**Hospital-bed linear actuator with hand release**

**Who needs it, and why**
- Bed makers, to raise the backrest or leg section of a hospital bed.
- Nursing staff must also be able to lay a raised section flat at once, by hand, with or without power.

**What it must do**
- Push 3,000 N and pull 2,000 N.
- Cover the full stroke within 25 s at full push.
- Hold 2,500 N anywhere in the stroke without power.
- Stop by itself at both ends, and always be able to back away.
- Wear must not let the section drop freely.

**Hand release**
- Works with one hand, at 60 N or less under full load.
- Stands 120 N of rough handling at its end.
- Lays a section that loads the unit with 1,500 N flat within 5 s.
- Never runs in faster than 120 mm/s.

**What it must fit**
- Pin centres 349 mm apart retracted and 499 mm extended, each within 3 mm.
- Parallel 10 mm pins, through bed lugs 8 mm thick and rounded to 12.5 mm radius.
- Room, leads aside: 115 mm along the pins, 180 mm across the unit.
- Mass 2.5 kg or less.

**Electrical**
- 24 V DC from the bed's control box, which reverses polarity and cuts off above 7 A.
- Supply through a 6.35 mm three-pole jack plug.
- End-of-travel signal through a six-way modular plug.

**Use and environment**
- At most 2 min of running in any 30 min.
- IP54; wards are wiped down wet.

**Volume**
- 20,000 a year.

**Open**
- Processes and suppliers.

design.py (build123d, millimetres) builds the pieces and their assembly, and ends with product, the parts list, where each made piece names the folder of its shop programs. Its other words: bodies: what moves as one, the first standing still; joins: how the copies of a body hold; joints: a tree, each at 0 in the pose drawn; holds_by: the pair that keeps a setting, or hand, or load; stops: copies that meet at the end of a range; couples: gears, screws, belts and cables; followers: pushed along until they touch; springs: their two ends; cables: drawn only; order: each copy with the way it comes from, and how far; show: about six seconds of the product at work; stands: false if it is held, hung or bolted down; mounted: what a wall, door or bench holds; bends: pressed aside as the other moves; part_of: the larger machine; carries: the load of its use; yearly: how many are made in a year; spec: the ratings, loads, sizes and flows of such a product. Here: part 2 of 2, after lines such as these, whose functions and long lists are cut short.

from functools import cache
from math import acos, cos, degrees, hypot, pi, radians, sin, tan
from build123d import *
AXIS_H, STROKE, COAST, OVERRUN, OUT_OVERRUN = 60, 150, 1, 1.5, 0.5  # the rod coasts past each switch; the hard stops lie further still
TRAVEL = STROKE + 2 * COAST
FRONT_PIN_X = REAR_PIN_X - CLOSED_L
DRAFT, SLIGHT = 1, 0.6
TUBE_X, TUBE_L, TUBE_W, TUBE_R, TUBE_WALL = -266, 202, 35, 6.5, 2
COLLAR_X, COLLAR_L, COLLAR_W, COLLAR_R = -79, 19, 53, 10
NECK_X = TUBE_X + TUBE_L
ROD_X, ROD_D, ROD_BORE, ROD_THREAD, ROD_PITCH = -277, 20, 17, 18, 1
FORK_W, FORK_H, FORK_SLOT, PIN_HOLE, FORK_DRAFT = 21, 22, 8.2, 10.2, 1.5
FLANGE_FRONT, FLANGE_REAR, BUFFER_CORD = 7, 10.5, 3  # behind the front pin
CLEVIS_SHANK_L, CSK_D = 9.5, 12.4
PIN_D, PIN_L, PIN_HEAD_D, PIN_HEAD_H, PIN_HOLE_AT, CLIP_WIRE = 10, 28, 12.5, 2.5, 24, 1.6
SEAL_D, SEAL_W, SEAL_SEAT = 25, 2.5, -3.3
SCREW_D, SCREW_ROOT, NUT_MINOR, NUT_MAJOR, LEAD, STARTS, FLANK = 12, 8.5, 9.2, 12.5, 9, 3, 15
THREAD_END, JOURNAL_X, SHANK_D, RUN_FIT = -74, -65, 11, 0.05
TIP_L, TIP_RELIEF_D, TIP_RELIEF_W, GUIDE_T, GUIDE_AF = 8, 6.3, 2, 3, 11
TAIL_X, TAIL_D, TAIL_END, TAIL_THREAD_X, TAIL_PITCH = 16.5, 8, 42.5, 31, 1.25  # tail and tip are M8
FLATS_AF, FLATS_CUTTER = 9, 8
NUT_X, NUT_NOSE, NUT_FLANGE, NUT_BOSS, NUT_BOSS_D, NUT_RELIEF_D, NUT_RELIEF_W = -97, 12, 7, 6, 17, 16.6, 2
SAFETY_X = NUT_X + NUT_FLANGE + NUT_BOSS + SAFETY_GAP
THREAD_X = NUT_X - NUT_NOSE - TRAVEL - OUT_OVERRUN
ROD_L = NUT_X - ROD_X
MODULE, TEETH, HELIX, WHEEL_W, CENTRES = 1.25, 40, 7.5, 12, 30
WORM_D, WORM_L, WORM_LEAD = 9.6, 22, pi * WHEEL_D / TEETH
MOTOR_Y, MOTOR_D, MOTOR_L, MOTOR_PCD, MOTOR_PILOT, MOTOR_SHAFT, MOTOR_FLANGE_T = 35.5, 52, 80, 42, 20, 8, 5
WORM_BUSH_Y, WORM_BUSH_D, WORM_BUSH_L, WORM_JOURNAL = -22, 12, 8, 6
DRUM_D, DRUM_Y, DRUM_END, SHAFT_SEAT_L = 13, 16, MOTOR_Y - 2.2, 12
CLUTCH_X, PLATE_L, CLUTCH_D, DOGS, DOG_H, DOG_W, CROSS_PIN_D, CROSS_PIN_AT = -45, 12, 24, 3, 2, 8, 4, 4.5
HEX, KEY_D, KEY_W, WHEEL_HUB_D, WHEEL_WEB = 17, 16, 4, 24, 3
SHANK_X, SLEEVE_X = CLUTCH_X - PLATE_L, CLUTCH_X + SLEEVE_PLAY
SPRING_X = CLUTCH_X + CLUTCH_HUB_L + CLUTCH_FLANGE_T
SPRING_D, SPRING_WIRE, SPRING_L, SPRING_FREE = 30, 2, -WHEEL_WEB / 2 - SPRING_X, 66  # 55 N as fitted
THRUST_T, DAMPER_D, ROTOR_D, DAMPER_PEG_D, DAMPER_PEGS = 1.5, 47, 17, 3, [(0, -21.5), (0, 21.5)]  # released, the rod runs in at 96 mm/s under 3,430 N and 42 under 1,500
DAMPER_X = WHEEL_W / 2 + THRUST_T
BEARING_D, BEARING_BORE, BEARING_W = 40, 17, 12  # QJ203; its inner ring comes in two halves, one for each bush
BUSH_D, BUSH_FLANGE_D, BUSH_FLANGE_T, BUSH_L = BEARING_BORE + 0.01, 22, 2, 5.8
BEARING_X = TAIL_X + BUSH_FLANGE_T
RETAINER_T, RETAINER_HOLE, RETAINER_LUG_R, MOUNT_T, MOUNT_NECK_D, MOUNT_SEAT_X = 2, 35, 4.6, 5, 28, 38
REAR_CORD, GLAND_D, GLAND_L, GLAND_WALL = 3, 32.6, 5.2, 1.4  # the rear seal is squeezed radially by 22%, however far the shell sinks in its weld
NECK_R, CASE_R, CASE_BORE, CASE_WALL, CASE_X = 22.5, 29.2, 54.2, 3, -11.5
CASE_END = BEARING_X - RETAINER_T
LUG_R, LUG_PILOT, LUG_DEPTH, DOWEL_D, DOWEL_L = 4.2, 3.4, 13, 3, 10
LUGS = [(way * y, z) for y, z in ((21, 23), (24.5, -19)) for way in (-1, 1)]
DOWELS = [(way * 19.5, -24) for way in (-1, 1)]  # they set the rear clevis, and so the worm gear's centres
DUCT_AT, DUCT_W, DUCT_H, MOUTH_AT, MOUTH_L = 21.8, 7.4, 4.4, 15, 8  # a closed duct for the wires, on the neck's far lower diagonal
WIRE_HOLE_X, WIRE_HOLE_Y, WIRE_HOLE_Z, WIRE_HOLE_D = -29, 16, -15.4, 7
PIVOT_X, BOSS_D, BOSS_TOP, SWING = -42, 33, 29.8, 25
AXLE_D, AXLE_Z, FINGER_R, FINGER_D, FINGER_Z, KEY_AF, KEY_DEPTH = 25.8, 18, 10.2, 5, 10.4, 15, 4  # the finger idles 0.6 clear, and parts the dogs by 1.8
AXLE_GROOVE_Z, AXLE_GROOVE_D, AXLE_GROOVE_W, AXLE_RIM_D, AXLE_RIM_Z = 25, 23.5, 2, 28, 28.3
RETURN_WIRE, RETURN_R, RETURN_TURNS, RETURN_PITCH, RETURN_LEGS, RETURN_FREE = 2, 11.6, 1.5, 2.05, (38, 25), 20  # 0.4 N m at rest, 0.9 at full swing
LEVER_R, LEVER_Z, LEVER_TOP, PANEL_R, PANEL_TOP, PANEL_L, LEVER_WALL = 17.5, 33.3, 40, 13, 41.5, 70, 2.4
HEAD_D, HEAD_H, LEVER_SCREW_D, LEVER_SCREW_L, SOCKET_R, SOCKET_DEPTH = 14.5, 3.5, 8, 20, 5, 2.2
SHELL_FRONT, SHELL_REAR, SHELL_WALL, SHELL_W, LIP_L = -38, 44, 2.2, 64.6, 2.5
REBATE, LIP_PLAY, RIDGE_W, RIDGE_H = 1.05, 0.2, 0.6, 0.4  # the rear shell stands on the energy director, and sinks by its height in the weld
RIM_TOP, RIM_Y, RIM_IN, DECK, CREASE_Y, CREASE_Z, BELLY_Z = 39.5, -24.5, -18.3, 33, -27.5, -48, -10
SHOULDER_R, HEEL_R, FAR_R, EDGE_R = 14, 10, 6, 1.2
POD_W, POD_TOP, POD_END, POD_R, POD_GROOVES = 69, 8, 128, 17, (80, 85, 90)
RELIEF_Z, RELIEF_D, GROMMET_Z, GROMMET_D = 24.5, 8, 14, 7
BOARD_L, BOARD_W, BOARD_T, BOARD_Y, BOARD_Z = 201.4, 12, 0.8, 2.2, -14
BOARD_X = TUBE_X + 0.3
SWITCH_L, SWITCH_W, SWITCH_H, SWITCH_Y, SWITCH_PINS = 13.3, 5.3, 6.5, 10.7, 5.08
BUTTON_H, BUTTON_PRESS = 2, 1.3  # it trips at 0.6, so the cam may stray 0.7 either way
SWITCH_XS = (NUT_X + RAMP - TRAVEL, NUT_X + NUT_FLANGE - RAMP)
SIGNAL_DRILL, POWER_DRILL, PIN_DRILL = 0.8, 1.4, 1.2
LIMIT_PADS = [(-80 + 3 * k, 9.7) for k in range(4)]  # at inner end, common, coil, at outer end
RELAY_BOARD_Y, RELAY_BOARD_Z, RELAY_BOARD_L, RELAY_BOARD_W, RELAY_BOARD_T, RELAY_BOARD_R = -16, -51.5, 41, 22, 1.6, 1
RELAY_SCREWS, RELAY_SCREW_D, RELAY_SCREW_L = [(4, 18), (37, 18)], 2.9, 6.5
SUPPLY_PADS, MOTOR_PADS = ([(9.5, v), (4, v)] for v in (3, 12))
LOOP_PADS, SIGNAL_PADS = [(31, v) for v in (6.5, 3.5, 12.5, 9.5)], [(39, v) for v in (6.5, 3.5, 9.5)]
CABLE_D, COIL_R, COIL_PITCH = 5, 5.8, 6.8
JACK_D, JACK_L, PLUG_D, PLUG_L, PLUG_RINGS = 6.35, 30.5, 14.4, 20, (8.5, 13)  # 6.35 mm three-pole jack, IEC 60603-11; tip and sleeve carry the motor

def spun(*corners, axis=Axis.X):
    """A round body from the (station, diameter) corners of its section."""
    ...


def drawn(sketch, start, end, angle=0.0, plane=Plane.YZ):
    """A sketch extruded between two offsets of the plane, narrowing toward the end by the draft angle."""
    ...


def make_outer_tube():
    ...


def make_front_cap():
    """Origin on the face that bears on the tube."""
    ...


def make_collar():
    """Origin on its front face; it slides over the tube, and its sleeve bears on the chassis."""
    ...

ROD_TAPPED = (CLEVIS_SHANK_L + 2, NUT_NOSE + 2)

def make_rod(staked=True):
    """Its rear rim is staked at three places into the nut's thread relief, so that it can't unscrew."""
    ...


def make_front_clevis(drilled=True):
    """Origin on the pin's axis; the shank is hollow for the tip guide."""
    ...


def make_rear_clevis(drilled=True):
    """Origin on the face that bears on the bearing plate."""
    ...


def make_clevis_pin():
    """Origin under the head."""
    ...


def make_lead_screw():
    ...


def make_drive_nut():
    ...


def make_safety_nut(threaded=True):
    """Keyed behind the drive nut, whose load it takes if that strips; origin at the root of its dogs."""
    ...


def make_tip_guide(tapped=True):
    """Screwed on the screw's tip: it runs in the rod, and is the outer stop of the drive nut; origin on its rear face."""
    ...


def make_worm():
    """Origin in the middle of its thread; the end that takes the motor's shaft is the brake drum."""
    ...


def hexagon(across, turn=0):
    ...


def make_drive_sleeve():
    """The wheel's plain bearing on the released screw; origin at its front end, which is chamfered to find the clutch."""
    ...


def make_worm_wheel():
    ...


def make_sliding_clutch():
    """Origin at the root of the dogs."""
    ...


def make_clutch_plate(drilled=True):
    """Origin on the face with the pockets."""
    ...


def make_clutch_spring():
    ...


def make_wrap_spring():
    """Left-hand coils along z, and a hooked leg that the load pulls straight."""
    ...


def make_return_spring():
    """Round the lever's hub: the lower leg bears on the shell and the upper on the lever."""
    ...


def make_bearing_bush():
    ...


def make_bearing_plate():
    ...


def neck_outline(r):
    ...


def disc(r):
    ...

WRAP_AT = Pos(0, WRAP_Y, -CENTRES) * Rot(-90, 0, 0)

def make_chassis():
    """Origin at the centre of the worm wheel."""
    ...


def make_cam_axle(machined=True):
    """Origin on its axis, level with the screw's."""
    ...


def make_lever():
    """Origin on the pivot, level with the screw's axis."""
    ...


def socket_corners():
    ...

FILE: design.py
def make_lever_screw():
    """M8, with a three-pointed socket; origin under the head."""
    d, tip = LEVER_SCREW_D, -LEVER_SCREW_L
    with BuildPart() as screw:
        add(spun((tip, 0), (tip, d - 1.6), (tip + 0.8, d), (0, d), (0, HEAD_D), (HEAD_H - 0.5, HEAD_D), (HEAD_H, HEAD_D - 1), (HEAD_H, 0), axis=Axis.Z))
        with BuildSketch(Plane.XY.offset(HEAD_H)):
            Polygon(*socket_corners(), align=None)
        extrude(amount=-SOCKET_DEPTH, mode=Mode.SUBTRACT)
    return screw.part

def pod(end, inset):
    """The motor pod's half on the side of that end."""
    way = 1 if end > 0 else -1
    with BuildSketch() as outline:
        with Locations((15 + inset, 1 - AXIS_H + inset)):
            Rectangle(POD_END - 15 - 2 * inset, POD_TOP + AXIS_H - 1 - 2 * inset, align=Align.MIN)
        fillet(outline.vertices().group_by(Axis.X)[-1], POD_R - inset)
    with BuildPart() as half:
        add(drawn(outline.sketch, 0, way * (POD_W / 2 - inset), DRAFT))
        fillet(half.faces().sort_by(Axis.X)[-1 if way > 0 else 0].edges().sort_by(Axis.Y)[1:], POD_R - 1 - inset)
    return half.part


def is_corner(body, edge):
    a, b = [f.normal_at(edge @ 0.5) for f in body.faces() if any(edge.is_same(e) for e in f.edges())]
    return a.get_angle(b) > 20


@cache
def housing(end, inset):
    """The half of the housing from the seam to that end, so far inside its skin."""
    way = 1 if end > 0 else -1
    with BuildSketch() as outline:
        with BuildLine():
            ThreePointArc((RIM_Y, RIM_TOP), (-SHELL_W / 2, BELLY_Z), (CREASE_Y, CREASE_Z))
            TangentArc((10, -AXIS_H), (CREASE_Y, CREASE_Z), tangent=(-1, 0))  # underside
            Polyline((10, -AXIS_H), (SHELL_W / 2, -AXIS_H), (SHELL_W / 2, RIM_TOP), (RIM_Y, RIM_TOP))
        make_face()
        if inset:
            offset(amount=-inset, kind=Kind.INTERSECTION)
    with BuildSketch() as deck:
        with Locations((RIM_IN - inset, DECK - inset)):
            Rectangle(70, 20, align=Align.MIN)
    with BuildPart() as half:
        add(drawn(outline.sketch, 0, end - way * inset, DRAFT))
        if way > 0:
            rear = half.faces().sort_by(Axis.X)[-1].edges().sort_by(Axis.Z)
            fillet(rear[-1], SHOULDER_R - inset)
            fillet(half.faces().sort_by(Axis.X)[-1].edges().sort_by(Axis.Z)[:2], HEEL_R - inset)
        far = half.faces().sort_by(Axis.Y)[-1].edges().sort_by(Axis.Z)
        fillet([far[0], far[-1]], FAR_R - inset)
        add(drawn(deck.sketch, 0, end, -DRAFT), mode=Mode.SUBTRACT)
        if not inset:
            fillet([e for e in half.edges() if abs(e.center().X) > 1 and (e.center() - (e.center().X, RIM_IN, DECK)).length > 2.5 and is_corner(half.part, e)], EDGE_R)
        add(pod(end, inset))
    return half.part


def seam(inset):
    """The outline of the housing at the seam, so far inside its skin."""
    return housing(SHELL_FRONT, inset).faces().sort_by(Axis.X)[-1]


def shell(end):
    way = 1 if end > 0 else -1
    with BuildPart() as half:
        add(housing(end, 0))
        add(housing(end, SHELL_WALL), mode=Mode.SUBTRACT)
        for y in POD_GROOVES:
            path = pod(end, -0.8).intersect(Plane.XZ.offset(-y)).face().edges().filter_by(lambda e: abs(e.center().X) > 1)
            wire = Wire(path)
            with BuildSketch(Plane(wire @ 0, z_dir=wire % 0)):
                Circle(1.3)
            sweep(path=wire, mode=Mode.SUBTRACT)
    return half.part


def cable_holes():
    """In the seam of the far wall."""
    return [Pos(0, SHELL_W / 2, z) * drawn(hexagon(across, 30), -4, 4, plane=Plane.XZ) for z, across in ((RELIEF_Z, RELIEF_D), (GROMMET_Z, GROMMET_D))]


def front_openings():
    """For the chassis's neck and boss, and for the lever's key."""
    with BuildSketch() as neck:
        add(neck_outline(NECK_R + 0.1))
        with Locations((0, DECK - SHELL_WALL - 0.7)):
            Rectangle(BOSS_D + 1, 20, align=(Align.CENTER, Align.MAX))
    key = Solid.make_cylinder(KEY_AF / 2 + 1.7, 8, Plane((PIVOT_X, 0, DECK - SHELL_WALL - 1.5)))
    return [drawn(neck.sketch, SHELL_FRONT, SHELL_FRONT + SHELL_WALL), key]


def make_front_shell():
    stop = -PIVOT_X * tan(radians(SWING + DRAFT)) - (LEVER_R - LEVER_WALL) / cos(radians(SWING + DRAFT))
    with BuildSketch() as post:
        with Locations((stop, DECK - 1)):
            Rectangle(RETURN_R + 1.5 - stop, 4.5, align=Align.MIN)
    with BuildSketch() as perch, Locations((RETURN_R + RETURN_WIRE / 2, DECK - 1)):
        Rectangle(2, 4.5, align=Align.MIN)
    lip = REBATE + LIP_PLAY
    crest = (lip + SHELL_WALL) / 2
    flank = lambda way: Solid.make_loft([(Pos(x, 0, 0) * seam(crest + way * w / 2)).outer_wire() for x, w in ((LIP_L, RIDGE_W), (LIP_L + RIDGE_H, 0.1))], True)
    with BuildPart() as front:
        add(shell(SHELL_FRONT))
        extrude(seam(lip) - seam(SHELL_WALL), LIP_L, dir=(1, 0, 0))  # lip and energy director for the weld
        add(flank(-1) - flank(1))
        add(drawn(perch.sketch, 0, PIVOT_X + RETURN_LEGS[0] - 4, DRAFT))  # for the return spring's leg
        add(drawn(post.sketch, 0, -SHELL_WALL, DRAFT))  # stop rib under the lever
        add(front_openings() + cable_holes(), mode=Mode.SUBTRACT)
    return front.part


def make_rear_shell():
    floor, outside = SHELL_REAR - SHELL_WALL, GLAND_D + 2 * GLAND_WALL
    mouth = floor - GLAND_L
    with BuildPart() as rear:
        add(shell(SHELL_REAR))
        add(spun((floor, GLAND_D - 0.05), (mouth + 1.5, GLAND_D + 0.05), (mouth, GLAND_D + 1.4), (mouth, outside - 0.2), (floor, outside)))  # gland of the rear seal, with its lead-in
        extrude(seam(REBATE), LIP_L, dir=(1, 0, 0), mode=Mode.SUBTRACT)
        add(cable_holes(), mode=Mode.SUBTRACT)
        with BuildSketch(Plane.YZ.offset(SHELL_REAR)):
            Circle(MOUNT_NECK_D / 2 + 0.1)
        extrude(amount=-SHELL_WALL, mode=Mode.SUBTRACT)
    return rear.part


def make_limit_board():
    """Origin at its front near corner."""
    with BuildPart() as board:
        with BuildSketch():
            Rectangle(BOARD_L, BOARD_W, align=Align.MIN)
            with Locations(*[(x - BOARD_X, SWITCH_Y - BOARD_Y) for x in SWITCH_XS]), GridLocations(SWITCH_PINS, 0, 3, 1):
                Circle(PIN_DRILL / 2, mode=Mode.SUBTRACT)
            with Locations(*[(x - BOARD_X, y - BOARD_Y) for x, y in LIMIT_PADS]):
                Circle(SIGNAL_DRILL / 2, mode=Mode.SUBTRACT)
        extrude(amount=BOARD_T)
    return board.part


def make_relay_board():
    """Origin at its near lower corner."""
    with BuildPart() as board:
        with BuildSketch():
            RectangleRounded(RELAY_BOARD_L, RELAY_BOARD_W, RELAY_BOARD_R, align=Align.MIN)
            for d, places in ((RELAY_SCREW_D + 0.3, RELAY_SCREWS), (POWER_DRILL, SUPPLY_PADS + MOTOR_PADS), (SIGNAL_DRILL, LOOP_PADS + SIGNAL_PADS)):
                with Locations(*places):
                    Circle(d / 2, mode=Mode.SUBTRACT)
        extrude(amount=RELAY_BOARD_T)
    return board.part


# Bought parts

def make_motor():
    """Origin on its mounting face, shaft toward -y."""
    with BuildPart() as motor:
        add(spun((-2, MOTOR_SHAFT + 0.1), (-2, MOTOR_PILOT - 0.1), (0, MOTOR_PILOT - 0.1), (0, MOTOR_D - 2), (1, MOTOR_D), (MOTOR_L - 2, MOTOR_D), (MOTOR_L, MOTOR_D - 4), (MOTOR_L, 18),
                 (MOTOR_L + 4, 16), (MOTOR_L + 4, MOTOR_SHAFT + 0.1), axis=Axis.Y))
        with Locations(Plane.XZ), GridLocations(MOTOR_PCD, 0, 2, 1):
            Hole(2, 8)
        with Locations((0, MOTOR_L, 16)), GridLocations(20, 0, 2, 1):
            Box(4.8, 10, 0.8)
    return motor.part


def make_motor_shaft():
    """Its nose is ground to 8 r6, for a press fit in the worm; its tail stands out of the rear bearing, and takes the press's anvil."""
    tip, tail = DRUM_END - SHAFT_SEAT_L - MOTOR_Y, MOTOR_L + 6
    return spun((tip, 0), (tip, MOTOR_SHAFT - 1), (tip + 0.5, MOTOR_SHAFT + 0.025), (-2, MOTOR_SHAFT + 0.025), (-2, MOTOR_SHAFT), (tail, MOTOR_SHAFT), (tail, 0), axis=Axis.Y)


def make_damper():
    """The casing, whose pegs stand in the bearing plate; origin on its front face."""
    width, bore = CASE_END - DAMPER_X, ROTOR_D + 0.2
    with BuildPart() as casing:
        add(spun((0, bore), (0, DAMPER_D - 2), (1, DAMPER_D), (width, DAMPER_D), (width, BUSH_FLANGE_D + 2), (width - 0.5, BUSH_FLANGE_D + 2), (width - 0.5, bore)))
        with BuildSketch(Plane.YZ.offset(width)), Locations(*DAMPER_PEGS):
            Circle(DAMPER_PEG_D / 2)
        extrude(amount=RETAINER_T - 0.2)
    return casing.part


def make_damper_rotor():
    with BuildSketch() as bore:
        Circle(SHANK_D / 2 + 0.03)
        Rectangle(FLATS_AF + 0.1, ROTOR_D, mode=Mode.INTERSECT)
    with BuildPart() as rotor:
        add(drawn(disc(ROTOR_D / 2), 0.4, CASE_END - DAMPER_X - 0.2))
        add(drawn(bore.sketch, 0, CASE_END - DAMPER_X), mode=Mode.SUBTRACT)
    return rotor.part


def ring(bore, outside, width):
    return spun((0, bore), (0, outside), (width, outside), (width, bore), axis=Axis.Z)


def o_ring(bore, cord):
    with BuildPart() as seal:
        Torus((bore + cord) / 2, cord / 2)
    return seal.part

def make_rod_seal():
    outside = SEAL_D + 0.3
    return spun((0, ROD_D - 0.5), (0.8, ROD_D - 0.5), (SEAL_W, ROD_D + 1), (SEAL_W, outside), (0, outside))


def pan_screw(d, length, head_d, head_h, point):
    with BuildPart() as screw:
        add(spun((-length, 0), (-length, d - point), (point - length, d), (0, d), (0, head_d), (head_h / 2, head_d), (head_h, 0.63 * head_d), (head_h, 0), axis=Axis.Z))
        with Locations((0, 0, head_h), Pos(0, 0, head_h) * Rot(0, 0, 90)):
            Box(d, 0.2 * d, head_h, mode=Mode.SUBTRACT)
    return screw.part


def make_dowel():
    return spun((0, 0), (0, DOWEL_D - 0.6), (0.3, DOWEL_D), (DOWEL_L - 0.3, DOWEL_D), (DOWEL_L, DOWEL_D - 0.6), (DOWEL_L, 0), axis=Axis.Z)


def make_lock_nut():
    with BuildPart() as nut:
        add(drawn(hexagon(13, 30), 0, 6.8, plane=Plane.XY))
        add(spun((6.8, 0), (6.8, 12.2), (9.2, 10.4), (9.2, 0), axis=Axis.Z))
        Hole(TAIL_D / 2)
    return nut.part


def make_cross_pin():
    """A slotted spring pin, 4.5 across when free, drawn as it sits."""
    d, bore = CROSS_PIN_D + 0.09, CROSS_PIN_D - 1.6
    with BuildPart() as pin:
        add(spun((0, bore), (0, d - 0.6), (0.7, d), (CLUTCH_D - 0.7, d), (CLUTCH_D, d - 0.6), (CLUTCH_D, bore), axis=Axis.Z))
        Box(d, 0.3, CLUTCH_D, align=(Align.MIN, Align.CENTER, Align.MIN), mode=Mode.SUBTRACT)
    return pin.part


def make_pin_clip():
    """An R-clip; origin on the pin's axis, eye toward +x."""
    hug = (PIN_D + CLIP_WIRE) / 2
    with BuildPart() as clip:
        with BuildLine() as wire:
            leg = Line((-9, 0), (24, 0))
            eye = JernArc(leg @ 1, leg % 1, 2.6, -190)
            Spline(eye @ 1, (9, -2.8), (4, -4.5), (0, -hug), (-4, -4.5), (-7, -3.2), (-10, -4.5), tangents=(eye % 1, (-1, -0.8)))
        with BuildSketch(Plane.YZ.offset(-9)):
            Circle(CLIP_WIRE / 2)
        sweep(path=wire.wire())
    return clip.part


def make_switch():
    """Origin on the board, under the button."""
    with BuildPart() as switch:
        Box(SWITCH_L, SWITCH_W, SWITCH_H, align=(Align.CENTER, Align.CENTER, Align.MIN))
        with GridLocations(SWITCH_PINS, 0, 3, 1):
            Cylinder(0.45, BOARD_T + 0.6, align=(Align.CENTER, Align.CENTER, Align.MAX))
        with Locations((0, 0, SWITCH_H)):
            Box(2.1, 2.1, 6, mode=Mode.SUBTRACT)
    return switch.part


def make_button():
    """Origin at its crown."""
    with BuildPart() as button:
        with BuildSketch(Plane.XZ), Locations((0, -1)):
            Circle(1)
            Rectangle(2, 2, align=(Align.CENTER, Align.MAX))
        extrude(amount=1, both=True)
    return button.part


def ribbed(path, root_d, tip_d, first, ribs):
    """A bend relief round the cable, ribbed from that share of its length to its tip."""
    across = lambda t: Plane(path @ t, z_dir=path % t)
    with BuildPart() as tail:
        with BuildSketch(across(0)):
            Circle(CABLE_D / 2 + 1)
            Circle(CABLE_D / 2, mode=Mode.SUBTRACT)
        sweep(path=path)
        for k in range(ribs):
            add(across(first + (0.94 - first) * k / (ribs - 1)) * Pos(0, 0, -1.1) * ring(CABLE_D + 1, root_d + (tip_d - root_d) * k / (ribs - 1), 2.2))
    return tail.part


PLUG_TAIL = Edge.make_circle(20, Plane((PLUG_L + 7.5, 20, 0)), -90, -38)
RELIEF_TAIL = Edge.make_spline([(0, 3, 0), (-0.5, 13, 1), (-4, 26, 8)], [(0, 1, 0), (-0.45, 0.8, 0.4)])


def make_plug():
    """Origin on its face; the cable leaves toward +x."""
    seats = [corner for x in PLUG_RINGS for corner in ((x - 1.2, PLUG_D), (x - 1.2, 11), (x + 1.2, 11), (x + 1.2, PLUG_D))]
    with BuildPart() as plug:
        add(spun((0, 0), (0, PLUG_D - 1), (0.5, PLUG_D), *seats, (PLUG_L - 3, PLUG_D), (PLUG_L - 3, PLUG_D - 0.8), (PLUG_L + 1, PLUG_D - 0.8), (PLUG_L + 3, 11), (PLUG_L + 7.5, 10), (PLUG_L + 7.5, 0)))
        add(ribbed(PLUG_TAIL, 10, 8.2, 0.12, 5))
        with Locations((0, 2, PLUG_D / 2)):  # key notch
            Box(9, 2.6, 3.6, mode=Mode.SUBTRACT)
    return plug.part


JACK_RINGS = (-JACK_L + 8.5, -JACK_L + 14.5)


def make_jack():
    seats = [corner for x in JACK_RINGS for corner in ((x, JACK_D), (x, 4.5), (x + 1.2, 4.5), (x + 1.2, JACK_D))]
    return spun((-JACK_L, 0), (-JACK_L, 1.2), (3.2 - JACK_L, 5.9), (4 - JACK_L, 5.9), (6.6 - JACK_L, 4.6), (8 - JACK_L, JACK_D), *seats, (0, JACK_D), (0, 0))


def bushing(hole):
    """Two flanges and a six-sided neck that the shells squeeze; the origin is on the wall's outer face."""
    wall = -SHELL_WALL - 0.1
    with BuildPart() as body:
        add(spun((wall - 1.5, 0), (wall - 1.5, hole + 2.5), (wall, hole + 2.5), (wall, 0), axis=Axis.Y))
        add(drawn(hexagon(hole + 0.8, 30), 0, -wall, plane=Plane.XZ))
        add(spun((0, 0), (0, hole + 2.5), (3, hole + 2), (3, 0), axis=Axis.Y))
        with Locations(Plane.XZ):
            Hole(CABLE_D / 2)
    return body.part


def make_strain_relief():
    with BuildPart() as relief:
        add(bushing(RELIEF_D))
        add(ribbed(RELIEF_TAIL, 10, 8, 0.07, 8))
    return relief.part


def make_signal_plug():
    """A six-way modular plug; origin on its rear face."""
    with BuildPart() as plug:
        Box(12.4, 9.65, 6.6, align=(Align.MAX, Align.CENTER, Align.CENTER))
        with BuildSketch(Plane.XZ):
            Polygon((-12, 3.3), (-9.5, 3.3), (-1, 5.2), (-1, 6), align=None)
        extrude(amount=1.6, both=True)
    return plug.part


def make_signal_boot():
    with BuildPart() as boot:
        Box(9, 11, 8, align=(Align.MIN, Align.CENTER, Align.CENTER))
        fillet(boot.edges().filter_by(Axis.X), 2)
        add(spun((9, 0), (9, 7.8), (15, 6.4), (15, 0)))
    return boot.part


def at(x, y=0, z=0):
    """A place from the screw's axis."""
    return Pos(x, y, AXIS_H + z)


def along(x):
    """A place on the screw's axis for a part whose own axis is z."""
    return at(x) * Rot(0, 90, 0)


PLUG_AT = Pos(-153, -90.5, PLUG_D / 2 + 0.3) * Rot(0, 0, 14)
RELIEF_AT, GROMMET_AT = (at(RIDGE_H / 2, SHELL_W / 2, z) for z in (RELIEF_Z, GROMMET_Z))
SIGNAL_AT = Pos(-130, 2, 21) * Rot(0, 0, 3)
SWITCH_AT = [at(x, SWITCH_Y, BOARD_Z + BOARD_T) for x in SWITCH_XS]
RELAY_BOARD_AT = at(CASE_END, RELAY_BOARD_Y, RELAY_BOARD_Z) * Location(Plane.YZ)
RETURN_AT = at(PIVOT_X, 0, DECK + RETURN_WIRE / 2 + 0.15) * Rot(0, 0, 90)

if __name__ == "__main__":
    bush, dowel, switch, button = make_bearing_bush(), make_dowel(), make_switch(), make_button()
    lug_screw, motor_screw, board_screw = pan_screw(4.2, 19, 8, 3.5, 3.4), pan_screw(4, 10, 8, 3.1, 0.6), pan_screw(RELAY_SCREW_D, RELAY_SCREW_L, 5.5, 2.4, 2.3)
    plug_ring, insulator = o_ring(11, 2), ring(4.5, JACK_D, 1.2)
    assembly = Compound(children=[
        at(0) * make_chassis(),  # Chassis-1
        at(0) * make_front_shell(),  # Front shell-1
        at(RIDGE_H) * make_rear_shell(),  # Rear shell-1
        at(COLLAR_X) * make_collar(),  # Collar-1
        at(TUBE_X) * make_outer_tube(),  # Outer tube-1
        at(TUBE_X) * make_front_cap(),  # Front cap-1
        at(TUBE_X + SEAL_SEAT) * make_rod_seal(),  # Rod seal-1
        at(ROD_X) * make_rod(),  # Rod-1
        along(FRONT_PIN_X + FLANGE_REAR + BUFFER_CORD / 2) * o_ring(ROD_D, BUFFER_CORD),  # Buffer ring-1
        at(FRONT_PIN_X) * make_front_clevis(),  # Front clevis-1
        at(FRONT_PIN_X, 0, FORK_H / 2 + 0.1) * Rot(0, 0, 30) * make_clevis_pin(),  # Clevis pin-1
        at(FRONT_PIN_X, 0, FORK_H / 2 + 0.1 - PIN_HOLE_AT) * Rot(0, 0, -60) * make_pin_clip(),  # Pin clip-1
        at(NUT_X) * make_drive_nut(),  # Drive nut-1
        at(SAFETY_X) * make_safety_nut(),  # Safety nut-1
        at(THREAD_X) * make_lead_screw(),  # Lead screw-1
        at(THREAD_X) * make_tip_guide(),  # Tip guide-1
        at(CLUTCH_X) * make_clutch_plate(),  # Clutch plate-1
        at(SHANK_X + CROSS_PIN_AT, 0, -CLUTCH_D / 2) * make_cross_pin(),  # Cross pin-1
        at(CLUTCH_X) * make_sliding_clutch(),  # Sliding clutch-1
        along(SPRING_X) * make_clutch_spring(),  # Clutch spring-1
        at(SLEEVE_X) * make_drive_sleeve(),  # Drive sleeve-1
        at(0) * make_worm_wheel(),  # Worm wheel-1
        along(WHEEL_W / 2) * ring(SHANK_D + 1, WHEEL_HUB_D, THRUST_T),  # Thrust washer-1
        at(DAMPER_X) * make_damper(),  # Damper-1
        at(DAMPER_X) * make_damper_rotor(),  # Damper rotor-1
        along(CASE_END) * Rot(0, 0, 90) * make_bearing_plate(),  # Bearing plate-1
        *[place * bush for place in (at(TAIL_X), at(BEARING_X + BEARING_W + BUSH_FLANGE_T) * Rot(0, 0, 180))],  # Bearing bush
        along(BEARING_X) * ring(BEARING_BORE, 24.4, BEARING_W),  # Bearing inner ring-1
        along(BEARING_X) * ring(24.6, BEARING_D, BEARING_W),  # Bearing outer ring-1
        along(BEARING_X + BEARING_W + BUSH_FLANGE_T) * make_lock_nut(),  # Lock nut-1
        at(BEARING_X) * make_rear_clevis(),  # Rear clevis-1
        *[Pos(0, y, z) * along(CASE_END + (RETAINER_T - DOWEL_L) / 2) * dowel for y, z in DOWELS],  # Dowel
        *[Pos(0, y, z) * along(BEARING_X + MOUNT_T) * lug_screw for y, z in LUGS],  # Mount screw
        along((MOUNT_SEAT_X + SHELL_REAR + RIDGE_H - SHELL_WALL) / 2) * o_ring(MOUNT_NECK_D, REAR_CORD),  # Rear seal-1
        at(0, MOTOR_Y, -CENTRES) * make_motor(),  # Motor-1
        at(0, MOTOR_Y, -CENTRES) * make_motor_shaft(),  # Motor shaft-1
        at(0, 0, -CENTRES) * Rot(0, 0, 90) * make_worm(),  # Worm-1
        at(0) * WRAP_AT * make_wrap_spring(),  # Wrap spring-1
        at(0, WORM_BUSH_Y, -CENTRES) * Rot(-90, 0, 0) * ring(WORM_JOURNAL, WORM_BUSH_D + 0.04, WORM_BUSH_L),  # Worm bush-1
        *[at(way * MOTOR_PCD / 2, MOTOR_Y - MOTOR_FLANGE_T, -CENTRES) * Rot(90, 0, 0) * motor_screw for way in (-1, 1)],  # Motor screw
        at(PIVOT_X) * make_cam_axle(),  # Cam axle-1
        at(PIVOT_X, 0, AXLE_GROOVE_Z) * o_ring(AXLE_GROOVE_D, 1.5),  # Axle seal-1
        RETURN_AT * make_return_spring(),  # Return spring-1
        at(PIVOT_X) * make_lever(),  # Lever-1
        at(PIVOT_X, 0, PANEL_TOP - HEAD_H) * make_lever_screw(),  # Lever screw-1
        at(BOARD_X, BOARD_Y, BOARD_Z) * make_limit_board(),  # Limit board-1
        *[place * switch for place in SWITCH_AT],  # Limit switch
        *[place * Pos(0, 0, SWITCH_H + BUTTON_H - pressed) * button for place, pressed in zip(SWITCH_AT, (0, BUTTON_PRESS))],  # Switch button
        RELAY_BOARD_AT * make_relay_board(),  # Relay board-1
        *[RELAY_BOARD_AT * Pos(u, v, RELAY_BOARD_T) * board_screw for u, v in RELAY_SCREWS],  # Board screw
        RELIEF_AT * make_strain_relief(),  # Strain relief-1
        GROMMET_AT * bushing(GROMMET_D),  # Grommet-1
        PLUG_AT * make_plug(),  # Plug-1
        PLUG_AT * make_jack(),  # Jack-1
        *[PLUG_AT * Pos(x, 0, 0) * Rot(0, 90, 0) * insulator for x in JACK_RINGS],  # Jack insulator
        *[PLUG_AT * Pos(x, 0, 0) * Rot(0, 90, 0) * plug_ring for x in PLUG_RINGS],  # Plug seal
        SIGNAL_AT * make_signal_plug(),  # Signal plug-1
        SIGNAL_AT * make_signal_boot(),  # Signal boot-1
    ])


def through(*points):
    """A cable's points on the frame, each with the direction from its neighbour before to its neighbour after."""
    points = [Vector(p) for p in points]
    return [["frame", tuple(p), tuple((points[min(k + 1, len(points) - 1)] - points[max(k - 1, 0)]).normalized())] for k, p in enumerate(points)]


def coiled(*centres):
    """Points of a coil that lies on the floor along these centres."""
    path = Edge.make_spline([(x, y, COIL_R + CABLE_D / 2) for x, y in centres])
    steps = 6 * round(path.length / COIL_PITCH)
    return [path @ (k / steps) + Vector(0, 0, COIL_R).rotate(Axis((0, 0, 0), path % (k / steps)), 60 * k) for k in range(steps + 1)]


def spot(place, point):
    return (place * Pos(point)).position


def laid(points, first_way, last_way):
    """Even steps along a smooth run of cable through these points, between its two ends."""
    path = Edge.make_spline(points, [Vector(way).normalized() for way in (first_way, last_way)], scale=False)
    steps = round(path.length / CABLE_D)
    return [path @ (k / steps) for k in range(1, steps)]


def supply_cable():
    """It loops over the pod on a radius of two diameters; its coil is heat-set on a mandrel."""
    relief, tail = RELIEF_AT * RELIEF_TAIL, PLUG_AT * PLUG_TAIL
    coil = coiled((-48, 10), (-47, -17), (-47, -32), (-51, -46), (-61, -57), (-75, -61), (-89, -60), (-102, -53), (-112, -41), (-119, -28), (-123, -13), (-125, 3), (-124, 40), (-118, 80), (-107, 96), (-87, 104), (-72, 95))
    loop = [relief @ 1, (-9.5, 70, 91), (-12.5, 73.5, 81), (-13.5, 66.5, 72), (-15.5, 52, 71.5), (-34, 37, 67), (-48.5, 30, 54.5), (-51.5, 19.5, 33), coil[2]]
    lead = [coil[-1], (-91, 69, 13), (-111, 31, 12), (-113, 7, 13), (-109, -54, 17), (-110, -63, 10), tail @ 1]
    return through(spot(RELIEF_AT, (0, -4, 0)), *[relief @ (k / 5) for k in range(6)], *laid(loop, relief % 1, coil[3] - coil[1]),
                   *coil[2:], *laid(lead, (-5, -8, 0), -(tail % 1)), *[tail @ (k / 3) for k in (3, 2, 1, 0)])


def signal_lead():
    """It bends on three diameters or more."""
    root, boot = spot(GROMMET_AT, (0, 3, 0)), spot(SIGNAL_AT, (15, 0, 0))
    run = [root, (-6, 49, 75), (-20, 57, 77.5), (-28, 67.5, 76.5), (-32.5, 74.5, 69.5), (-39, 73.5, 50.5), (-98, 9.5, 25.5), boot]
    return through(spot(GROMMET_AT, (0, -4, 0)), root, *laid(run, (0, 1, 0), SIGNAL_AT.position - boot), boot)


def wire(d, colour, pad, *onward):
    """From a pad of the relay board on through these points."""
    start = [spot(RELAY_BOARD_AT, (*pad, RELAY_BOARD_T + rise)) for rise in (0, 5)]
    return {"d": d, "finish": colour + " plastic", "through": through(*start, *[spot(at(0), p) for p in onward])}


def limit_wire(k):
    """Past the gear case and through the neck's duct to the limit board."""
    (x, y), shift = LIMIT_PADS[k], Vector(0, 0.75, 0.75) * (k - 1.5)
    way = ((30, 23, -32), (30, 30, -12), (20, 31.5, -8), (-16, 31, -8), (WIRE_HOLE_X, 24, WIRE_HOLE_Z), (WIRE_HOLE_X - 0.5, 17.5, WIRE_HOLE_Z), (WIRE_HOLE_X - 6, 15.4, -15.4),
           (NECK_X + MOUTH_L + 3, 15.4, -15.4), (NECK_X + MOUTH_L - 3, 14.8, -14.8), (NECK_X + 1, 12, -12), (NECK_X - 3, 11.3, -10.8))
    return wire(1, "white", LOOP_PADS[k], *[Vector(p) + shift for p in way], (x + 1, y, -11), (x, y, BOARD_Z + BOARD_T))


GREY, DARK, CORD = "#c9cbc6 plastic", "#3c3e3d plastic", "#5c5f5d rubber"
MOTOR_TURNS = TRAVEL / LEAD * TEETH * 360
made = lambda folder, material, finish, **more: {"folder": folder, "material": material, "finish": finish, **more}
bought = lambda name, material, finish, **more: {"bought": name, "material": material, "finish": finish, **more}
thread = lambda male, d, pitch, start, end: {"male": male, "d": d, "pitch": pitch, "from": start, "to": end}
put = lambda copies, way, travel, **more: {"put": copies.split(", "), "from": way, "travel": travel, **more}
REAR, FRONT, FAR, ABOVE, BELOW = [1, 0, 0], [-1, 0, 0], [0, 1, 0], [0, 0, 1], [0, 0, -1]
MOTOR, SWITCH = "DC motor 24 V 84 W at 2000 rpm (3400 unloaded), 10% duty, with ball bearings and thermal cut-out, 52 x 80", "long-stroke microswitch 1 A 30 V DC, changeover, 13.3 x 5.3 x 6.5"
BEARING = "four-point contact ball bearing QJ203, 17 x 40 x 12"
DAMPER, LEAD_SET, SIGNAL_SET = "rotary disc damper 47 x 9, silicone oil, 0.05 N m s both ways", "coiled cable with moulded 6.35 mm jack plug", "signal lead with modular plug"

product = {
    "name": "Hospital-bed linear actuator with quick release",
    "yearly": 20000,
    "pieces": {
        "Chassis": made("chassis", "PA6-GF30", DARK),

        "Front shell": made("front_shell", "PC-ABS V0", GREY),
        "Rear shell": made("rear_shell", "PC-ABS V0", GREY),
        "Collar": made("collar", "PC-ABS V0", GREY),
        "Outer tube": made("outer_tube", "aluminium 6063-T6", "aluminium", set=True),
        "Front cap": made("front_cap", "acetal (POM)", GREY),
        "Rod": made("rod", "stainless steel 304", "stainless steel", set=True, threads=[thread(False, ROD_THREAD, ROD_PITCH, [0, 0, 0], [ROD_TAPPED[0], 0, 0]), thread(False, ROD_THREAD, ROD_PITCH, [ROD_L, 0, 0], [ROD_L - ROD_TAPPED[1], 0, 0])]),
        "Front clevis": made("front_clevis", "aluminium A380", "#4a4c4b paint", threads=[thread(True, ROD_THREAD, ROD_PITCH, [ROD_X - FRONT_PIN_X + 2, 0, 0], [ROD_X - FRONT_PIN_X + CLEVIS_SHANK_L, 0, 0])]),
        "Rear clevis": made("rear_clevis", "aluminium A380", "#4a4c4b paint"),
        "Clevis pin": made("clevis_pin", "cold-heading steel C10C", "zinc steel"),
        "Drive nut": made("drive_nut", "acetal (POM)", "white plastic", threads=[thread(True, ROD_THREAD, ROD_PITCH, [-NUT_NOSE, 0, 0], [-NUT_RELIEF_W, 0, 0])]),
        "Safety nut": made("safety_nut", "sintered steel", "steel"),
        "Lead screw": made("lead_screw", "steel C45", "steel", threads=[thread(True, TAIL_D, TAIL_PITCH, [TAIL_THREAD_X - THREAD_X, 0, 0], [TAIL_END - THREAD_X, 0, 0]), thread(True, TAIL_D, TAIL_PITCH, [-TIP_L, 0, 0], [-TIP_RELIEF_W, 0, 0])]),
        "Tip guide": made("tip_guide", "sintered bronze", "bronze", threads=[thread(False, TAIL_D, TAIL_PITCH, [-TIP_L, 0, 0], [0, 0, 0])]),
        "Clutch plate": made("clutch_plate", "sintered steel", "steel"),
        "Sliding clutch": made("sliding_clutch", "sintered steel", "steel"),
        "Clutch spring": made("clutch_spring", "spring steel", "steel"),
        "Drive sleeve": made("drive_sleeve", "brass C360", "brass"),
        "Worm wheel": made("worm_wheel", "acetal (POM)", "white plastic"),
        "Worm": made("worm", "steel C45", "steel"),
        "Wrap spring": made("wrap_spring", "spring steel", "steel"),
        "Bearing plate": made("bearing_plate", "steel C45", "zinc steel"),  # hardened and tempered: it takes the whole pull
        "Bearing bush": made("bearing_bush", "free-cutting steel 11SMnPb30", "steel"),
        "Cam axle": made("cam_axle", "sintered steel", "blackened steel", threads=[thread(False, LEVER_SCREW_D, 1.25, [0, 0, AXLE_Z], [0, 0, BOSS_TOP - KEY_DEPTH])]),
        "Return spring": made("return_spring", "stainless spring steel 301", "stainless steel"),
        "Lever": made("lever", "PA6-GF30", "#555756 plastic"),
        "Lever screw": made("lever_screw", "cold-heading steel C10C", "#555756 paint", threads=[thread(True, LEVER_SCREW_D, 1.25, [0, 0, -2], [0, 0, -LEVER_SCREW_L])]),
        "Limit board": made("limit_board", "FR4", "green"),
        "Relay board": made("relay_board", "FR4", "green"),
        "Motor": bought(MOTOR, "steel", "zinc steel", grams=660, threads=[thread(False, 4, 0.7, [x, 0, 0], [x, 8, 0]) for x in (-MOTOR_PCD / 2, MOTOR_PCD / 2)]),
        "Motor shaft": bought(MOTOR, "steel", "steel"),
        "Worm bush": bought("sintered bronze bush 6 x 12 x 8", "sintered bronze", "bronze"),
        "Damper": bought(DAMPER, "steel", "zinc steel", grams=45),
        "Damper rotor": bought(DAMPER, "steel", "steel"),
        "Thrust washer": bought("plain thrust washer 12 x 24 x 1.5, PTFE-faced steel", "steel", "steel"),
        "Bearing inner ring": bought(BEARING, "steel", "steel"),
        "Bearing outer ring": bought(BEARING, "steel", "steel"),
        "Lock nut": {"bought": "ISO7040 M8"},
        "Cross pin": bought("slotted spring pin ISO 8752, 4 x 24", "spring steel", "blackened steel"),
        "Dowel": {"bought": "ISO2338 3x10"},
        "Board screw": {"bought": "TAPPING 2.9x6.5"},
        "Mount screw": {"bought": "TAPPING 4.2x19"},
        "Motor screw": {"bought": "ISO7045 M4x10"},
        "Rod seal": bought("lip seal 20 x 25 x 2.5, NBR", "rubber NBR", "black rubber"),
        "Axle seal": {"bought": "ORING 23.5x1.5"},
        "Rear seal": {"bought": "ORING 28x3"},
        "Buffer ring": {"bought": "ORING 20x3"},
        "Plug seal": {"bought": "ORING 11x2"},
        "Pin clip": bought("R-clip 1.6 for a 10 mm pin", "spring steel", "zinc steel", flexible=True),
        "Limit switch": bought(SWITCH, "PBT-GF30", "black plastic", grams=1),
        "Switch button": bought(SWITCH, "acetal (POM)", "red plastic"),
        "Strain relief": bought("strain relief, moulded on the 5 mm coiled cable", "TPE", CORD),
        "Grommet": bought("grommet, moulded on the 5 mm signal lead", "rubber", CORD),
        "Plug": bought(LEAD_SET, "PVC", "#6c6f6d plastic"),
        "Jack": bought(LEAD_SET, "brass", "chrome"),
        "Jack insulator": bought(LEAD_SET, "acetal (POM)", "black plastic"),
        "Signal plug": bought(SIGNAL_SET, "PC", "clear"),
        "Signal boot": bought(SIGNAL_SET, "PVC", "black plastic"),
    },
    "bodies": {
        "frame": ["Chassis-1"],
        "worm": ["Motor shaft-1", "Worm-1"],
        "wheel": ["Worm wheel-1", "Drive sleeve-1", "Clutch spring-1"],
        "clutch": ["Sliding clutch-1"],
        "screw": ["Lead screw-1", "Clutch plate-1", "Cross pin-1", "Bearing bush-1", "Bearing bush-2", "Bearing inner ring-1", "Lock nut-1", "Tip guide-1", "Damper rotor-1"],
        "rod": ["Drive nut-1", "Safety nut-1", "Rod-1", "Buffer ring-1", "Front clevis-1", "Clevis pin-1", "Pin clip-1"],
        "lever": ["Lever-1", "Lever screw-1", "Cam axle-1", "Axle seal-1"],
        "outer button": ["Switch button-1"],
        "inner button": ["Switch button-2"],
    },
    "joins": [
        ["Front shell-1", "Rear shell-1", "weld"],  # by ultrasound
        ["Outer tube-1", "Chassis-1", "stake"],
        ["Outer tube-1", "Front cap-1", "stake"],  # with sealant under the cap's flange, which is no join
        ["Worm-1", "Motor shaft-1", "press"],
        ["Worm bush-1", "Chassis-1", "press"],  # and shut in behind the worm
        ["Rod seal-1", "Front cap-1", "press"],  # into its groove, past the bead
        ["Worm wheel-1", "Drive sleeve-1", "overmould"],
        ["Cross pin-1", "Lead screw-1", "press"],  # it springs open in both screw and clutch plate
        ["Bearing bush-1", "Bearing inner ring-1", "press"],  # both bushes are a light k5 fit, and the lock nut holds them
        ["Bearing bush-2", "Bearing inner ring-1", "press"],
        ["Limit switch-1", "Limit board-1", "solder"],
        ["Limit switch-2", "Limit board-1", "solder"],
        ["Pin clip-1", "Clevis pin-1", "clamp"],
        ["Rod-1", "Drive nut-1", "stake"],
        ["Dowel-1", "Rear clevis-1", "press"],
        ["Dowel-2", "Rear clevis-1", "press"],
        ["Front clevis-1", "Rod-1", "glue"],  # high-strength thread lock, which cures while a jig holds both pin holes parallel
        ["Tip guide-1", "Lead screw-1", "glue"],  # high-strength thread lock
        ["Motor screw-1", "Motor-1", "glue"],  # thread lock
        ["Motor screw-2", "Motor-1", "glue"],  # thread lock
        ["Lever screw-1", "Cam axle-1", "glue"],  # thread lock, which also seals the axle's hole
        ["Front shell-1", "Chassis-1", "glue"],  # a bead of sealant round the neck and the boss
        ["Collar-1", "Chassis-1", "glue"],  # sealant on the end of the collar's sleeve
        ["Collar-1", "Outer tube-1", "glue"],
    ],
    "joints": [
        {"name": "motor", "type": "hinge", "on": "frame", "moves": "worm", "at": [0, 0, AXIS_H - CENTRES], "axis": [0, -1, 0], "range": [0, MOTOR_TURNS], "holds_by": ["Wrap spring-1", "Worm-1"]},  # the limit switches end its run
        {"name": "wheel", "type": "hinge", "on": "frame", "moves": "wheel", "at": [0, 0, AXIS_H], "axis": REAR},
        {"name": "screw", "type": "hinge", "on": "frame", "moves": "screw", "at": [BEARING_X, 0, AXIS_H], "axis": REAR},
        {"name": "clutch", "type": "slide", "on": "wheel", "moves": "clutch", "at": [CLUTCH_X, 0, AXIS_H], "axis": REAR, "range": [0, 4]},
        {"name": "stroke", "type": "slide", "on": "frame", "moves": "rod", "at": [NUT_X, 0, AXIS_H], "axis": FRONT, "range": [-OVERRUN, TRAVEL + OUT_OVERRUN]},
        {"name": "release", "type": "hinge", "on": "frame", "moves": "lever", "at": [PIVOT_X, 0, AXIS_H + BOSS_TOP], "axis": ABOVE, "range": [0, SWING], "holds_by": "hand"},  # its spring returns it
        {"name": "outer limit", "type": "slide", "on": "frame", "moves": "outer button", "at": SWITCH_AT[0].position, "axis": BELOW, "range": [0, BUTTON_H]},
        {"name": "inner limit", "type": "slide", "on": "frame", "moves": "inner button", "at": SWITCH_AT[1].position, "axis": BELOW, "range": [-BUTTON_PRESS, BUTTON_H - BUTTON_PRESS]},
    ],
    "stops": [
        {"joint": "stroke", "at": -OVERRUN, "between": ["Drive nut-1", "Chassis-1"]},  # takes the load after a quick release, once the buffer ring is squeezed by a third
        {"joint": "stroke", "at": TRAVEL + OUT_OVERRUN, "between": ["Drive nut-1", "Tip guide-1"]},  # holds a stalled motor, or a released pull, within the screw
        {"joint": "release", "at": 0, "between": ["Lever-1", "Rear shell-1"]},
        {"joint": "release", "at": SWING, "between": ["Lever-1", "Front shell-1"]},
    ],
    "couples": [
        {"follows": "wheel", "drive": "motor", "ratio": 1 / TEETH, "between": ["Worm wheel-1", "Worm-1"]},
        {"follows": "screw", "drive": "wheel", "ratio": 1, "between": ["Clutch plate-1", "Sliding clutch-1"]},  # dogs; when the lever parts them, the load runs the rod in
        {"follows": "stroke", "drive": "screw", "ratio": LEAD / 360, "between": ["Drive nut-1", "Lead screw-1"], "starts": STARTS},
    ],
    "followers": [
        {"joint": "clutch", "between": ["Sliding clutch-1", "Cam axle-1"], "toward": -1},
        {"joint": "outer limit", "between": ["Switch button-1", "Drive nut-1"], "toward": -1},
        {"joint": "inner limit", "between": ["Switch button-2", "Drive nut-1"], "toward": -1},
    ],
    "springs": [{"copy": "Clutch spring-1", "from": ["clutch", [SPRING_X, 0, AXIS_H]], "to": ["wheel", [SPRING_X + SPRING_L, 0, AXIS_H]]},
                {"copy": "Return spring-1", "from": ["frame", spot(RETURN_AT, (RETURN_R, -RETURN_LEGS[0], 0))], "to": ["lever", spot(RETURN_AT, (-RETURN_R, -RETURN_LEGS[1], RETURN_TURNS * RETURN_PITCH))]}],
    "bends": [["Buffer ring-1", "Front cap-1"]],
    "cables": [
        {"d": CABLE_D, "finish": CORD, "through": supply_cable()},
        {"d": CABLE_D, "finish": CORD, "through": signal_lead()},
        *[limit_wire(k) for k in range(len(LIMIT_PADS))],
        *[wire(1, "yellow", pad, (32 + k, 26, -28), (32 + k, 27.5, 4), (26, 28.5, GROMMET_Z + k - 1), (7, 27.5, GROMMET_Z + k - 1), (0.5, SHELL_W / 2 - 4, GROMMET_Z + k - 1)) for k, pad in enumerate(SIGNAL_PADS)],
        *[wire(1.6, colour, MOTOR_PADS[k], (36, -8 - 2 * k, -38 + 2 * k), (36, 20, -36 + 2 * k), (30, 28, -20 + 2 * k), (24, 36, -7 + 2 * k), (x, 60, 0), (x, MOTOR_Y + MOTOR_L, -2), (x, MOTOR_Y + MOTOR_L + 4, -7), (x, MOTOR_Y + MOTOR_L + 4, 16.4 - CENTRES))
          for k, (colour, x) in enumerate((("red", 10), ("black", -10)))],
        *[wire(1.6, colour, SUPPLY_PADS[k], (36, -8 - 2 * k, -46 + 2 * k), (38, 22, -42 + 2 * k), (38 - 2 * k, 26, 0), (30, 27.5, RELIEF_Z - 2 * k), (7, 27.3, RELIEF_Z + 1 - 2 * k), (0.5, SHELL_W / 2 - 4, RELIEF_Z + 1 - 2 * k))
          for k, colour in enumerate(("brown", "blue"))],
    ],
    "order": [
        {"put": ["Chassis-1"]},
        put("Worm bush-1", FAR, 60),
        {"group": "wheel", "steps": [{"put": ["Drive sleeve-1"]}, put("Worm wheel-1", REAR, 25)]},  # the wheel is moulded round the sleeve
        {"group": "bearing", "steps": [{"put": ["Bearing inner ring-1", "Bearing outer ring-1"]}, put("Bearing bush-1", FRONT, 10), put("Bearing bush-2", REAR, 10)]},
        {"group": "spindle", "steps": [  # built in the open, and held together by its lock nut
            {"put": ["Lead screw-1"]}, put("Clutch plate-1", REAR, 110), put("Cross pin-1", ABOVE, 30), put("Sliding clutch-1", REAR, 100), put("Clutch spring-1", REAR, 90), put("@wheel", REAR, 100),
            put("Thrust washer-1", REAR, 40), put("Damper-1, Damper rotor-1", REAR, 40), put("Bearing plate-1", REAR, 30), put("@bearing", REAR, 30), put("Lock nut-1", REAR, 12)]},
        put("@spindle", REAR, 300),
        put("Wrap spring-1", FAR, 10),
        {"group": "motor", "steps": [{"put": ["Motor-1", "Motor shaft-1"]}, put("Worm-1", [0, -1, 0], 15)]},  # pressed with the shaft's tail on the anvil
        put("@motor", FAR, 60, lead=WORM_LEAD, at=[0, 0, AXIS_H - CENTRES]),  # only the worm turns on the way in, and opens the wrap spring
        put("Motor screw-1, Motor screw-2", [0, -1, 0], 12),
        {"group": "mount", "steps": [{"put": ["Rear clevis-1"]}, put("Dowel-1, Dowel-2", FRONT, 6)]},
        put("@mount", REAR, 30),
        put("Mount screw-1, Mount screw-2, Mount screw-3, Mount screw-4", REAR, 20),
        put("Rear seal-1", REAR, 35),
        {"group": "axle", "steps": [{"put": ["Cam axle-1"]}, put("Axle seal-1", BELOW, 16)]},
        put("@axle", ABOVE, 22),
        {"group": "nuts", "steps": [{"put": ["Drive nut-1"]}, put("Safety nut-1", REAR, 5)]},
        put("@nuts", FRONT, 198, lead=LEAD, at=[0, 0, AXIS_H]),
        put("Tip guide-1", FRONT, 10),
        put("Rod-1", FRONT, 175),  # then it is staked
        {"group": "board", "steps": [{"put": ["Limit board-1"]}, put("Limit switch-1, Switch button-1", ABOVE, 5), put("Limit switch-2, Switch button-2", ABOVE, 5)]},
        {"group": "tube", "steps": [{"put": ["Outer tube-1"]}, put("@board", REAR, 205)]},
        put("@tube", FRONT, 220),  # its wires are drawn through the duct ahead of it, and the inner button rides under the nut's cam
        {"group": "cap", "steps": [{"put": ["Front cap-1"]}, put("Rod seal-1", REAR, 20)]},
        put("@cap", FRONT, 32),  # then the tube is staked at both ends
        {"group": "eye", "steps": [{"put": ["Front clevis-1"]}, put("Buffer ring-1", REAR, 14)]},
        put("@eye", FRONT, 12),
        put("Relay board-1", REAR, 30),  # all wires are soldered to it while the chassis is bare
        put("Board screw-1, Board screw-2", REAR, 8),
        put("Front shell-1", FRONT, 310),
        put("Collar-1", FRONT, 245),
        put("Clevis pin-1", ABOVE, 32),
        put("Pin clip-1", [cos(radians(-60)), sin(radians(-60)), 0], 18),
        put("Strain relief-1, Grommet-1", REAR, 10),  # these and both plugs come ready on their cables
        put("Rear shell-1", REAR, 75),
        put("Return spring-1", ABOVE, 12),
        put("Lever-1", ABOVE, 12),
        put("Lever screw-1", ABOVE, 22),
        put("Plug-1, Jack-1, Jack insulator-1, Jack insulator-2", ABOVE, 20),
        put("Plug seal-1, Plug seal-2", [-cos(radians(14)), -sin(radians(14)), 0], 48),
        put("Signal plug-1, Signal boot-1", FRONT, 30),
    ],
    "show": [{"move": {"motor": MOTOR_TURNS}, "seconds": 2.6, "steady": True}, {"move": {"release": SWING}, "seconds": 0.6}, {"move": {"release": 0}, "seconds": 0.5}, {"move": {"motor": 0}, "seconds": 2.3, "steady": True}],
    "stands": False,
    "mounted": ["Rear clevis-1"],
    "part_of": "hospital bed",
    "carries": [{"on": ["Clevis pin-1"], "newtons": 3430, "way": REAR}],
    "spec": {  # 10% duty, from a control box that cuts off above 7 A
        "volts": 24, "watts": 120, "grams": 2000, "ip": 54,
        "work": [{"drive": "motor", "by": "motor", "out": "stroke", "travel": TRAVEL, "newtons": 3430, "rated": 400}],
        "loads": [{"on": "Clevis pin-1", "newtons": 3430, "way": REAR}, {"on": "Clevis pin-1", "newtons": 2500, "way": FRONT}, {"joint": "release", "newtons": 150}],
    },
}
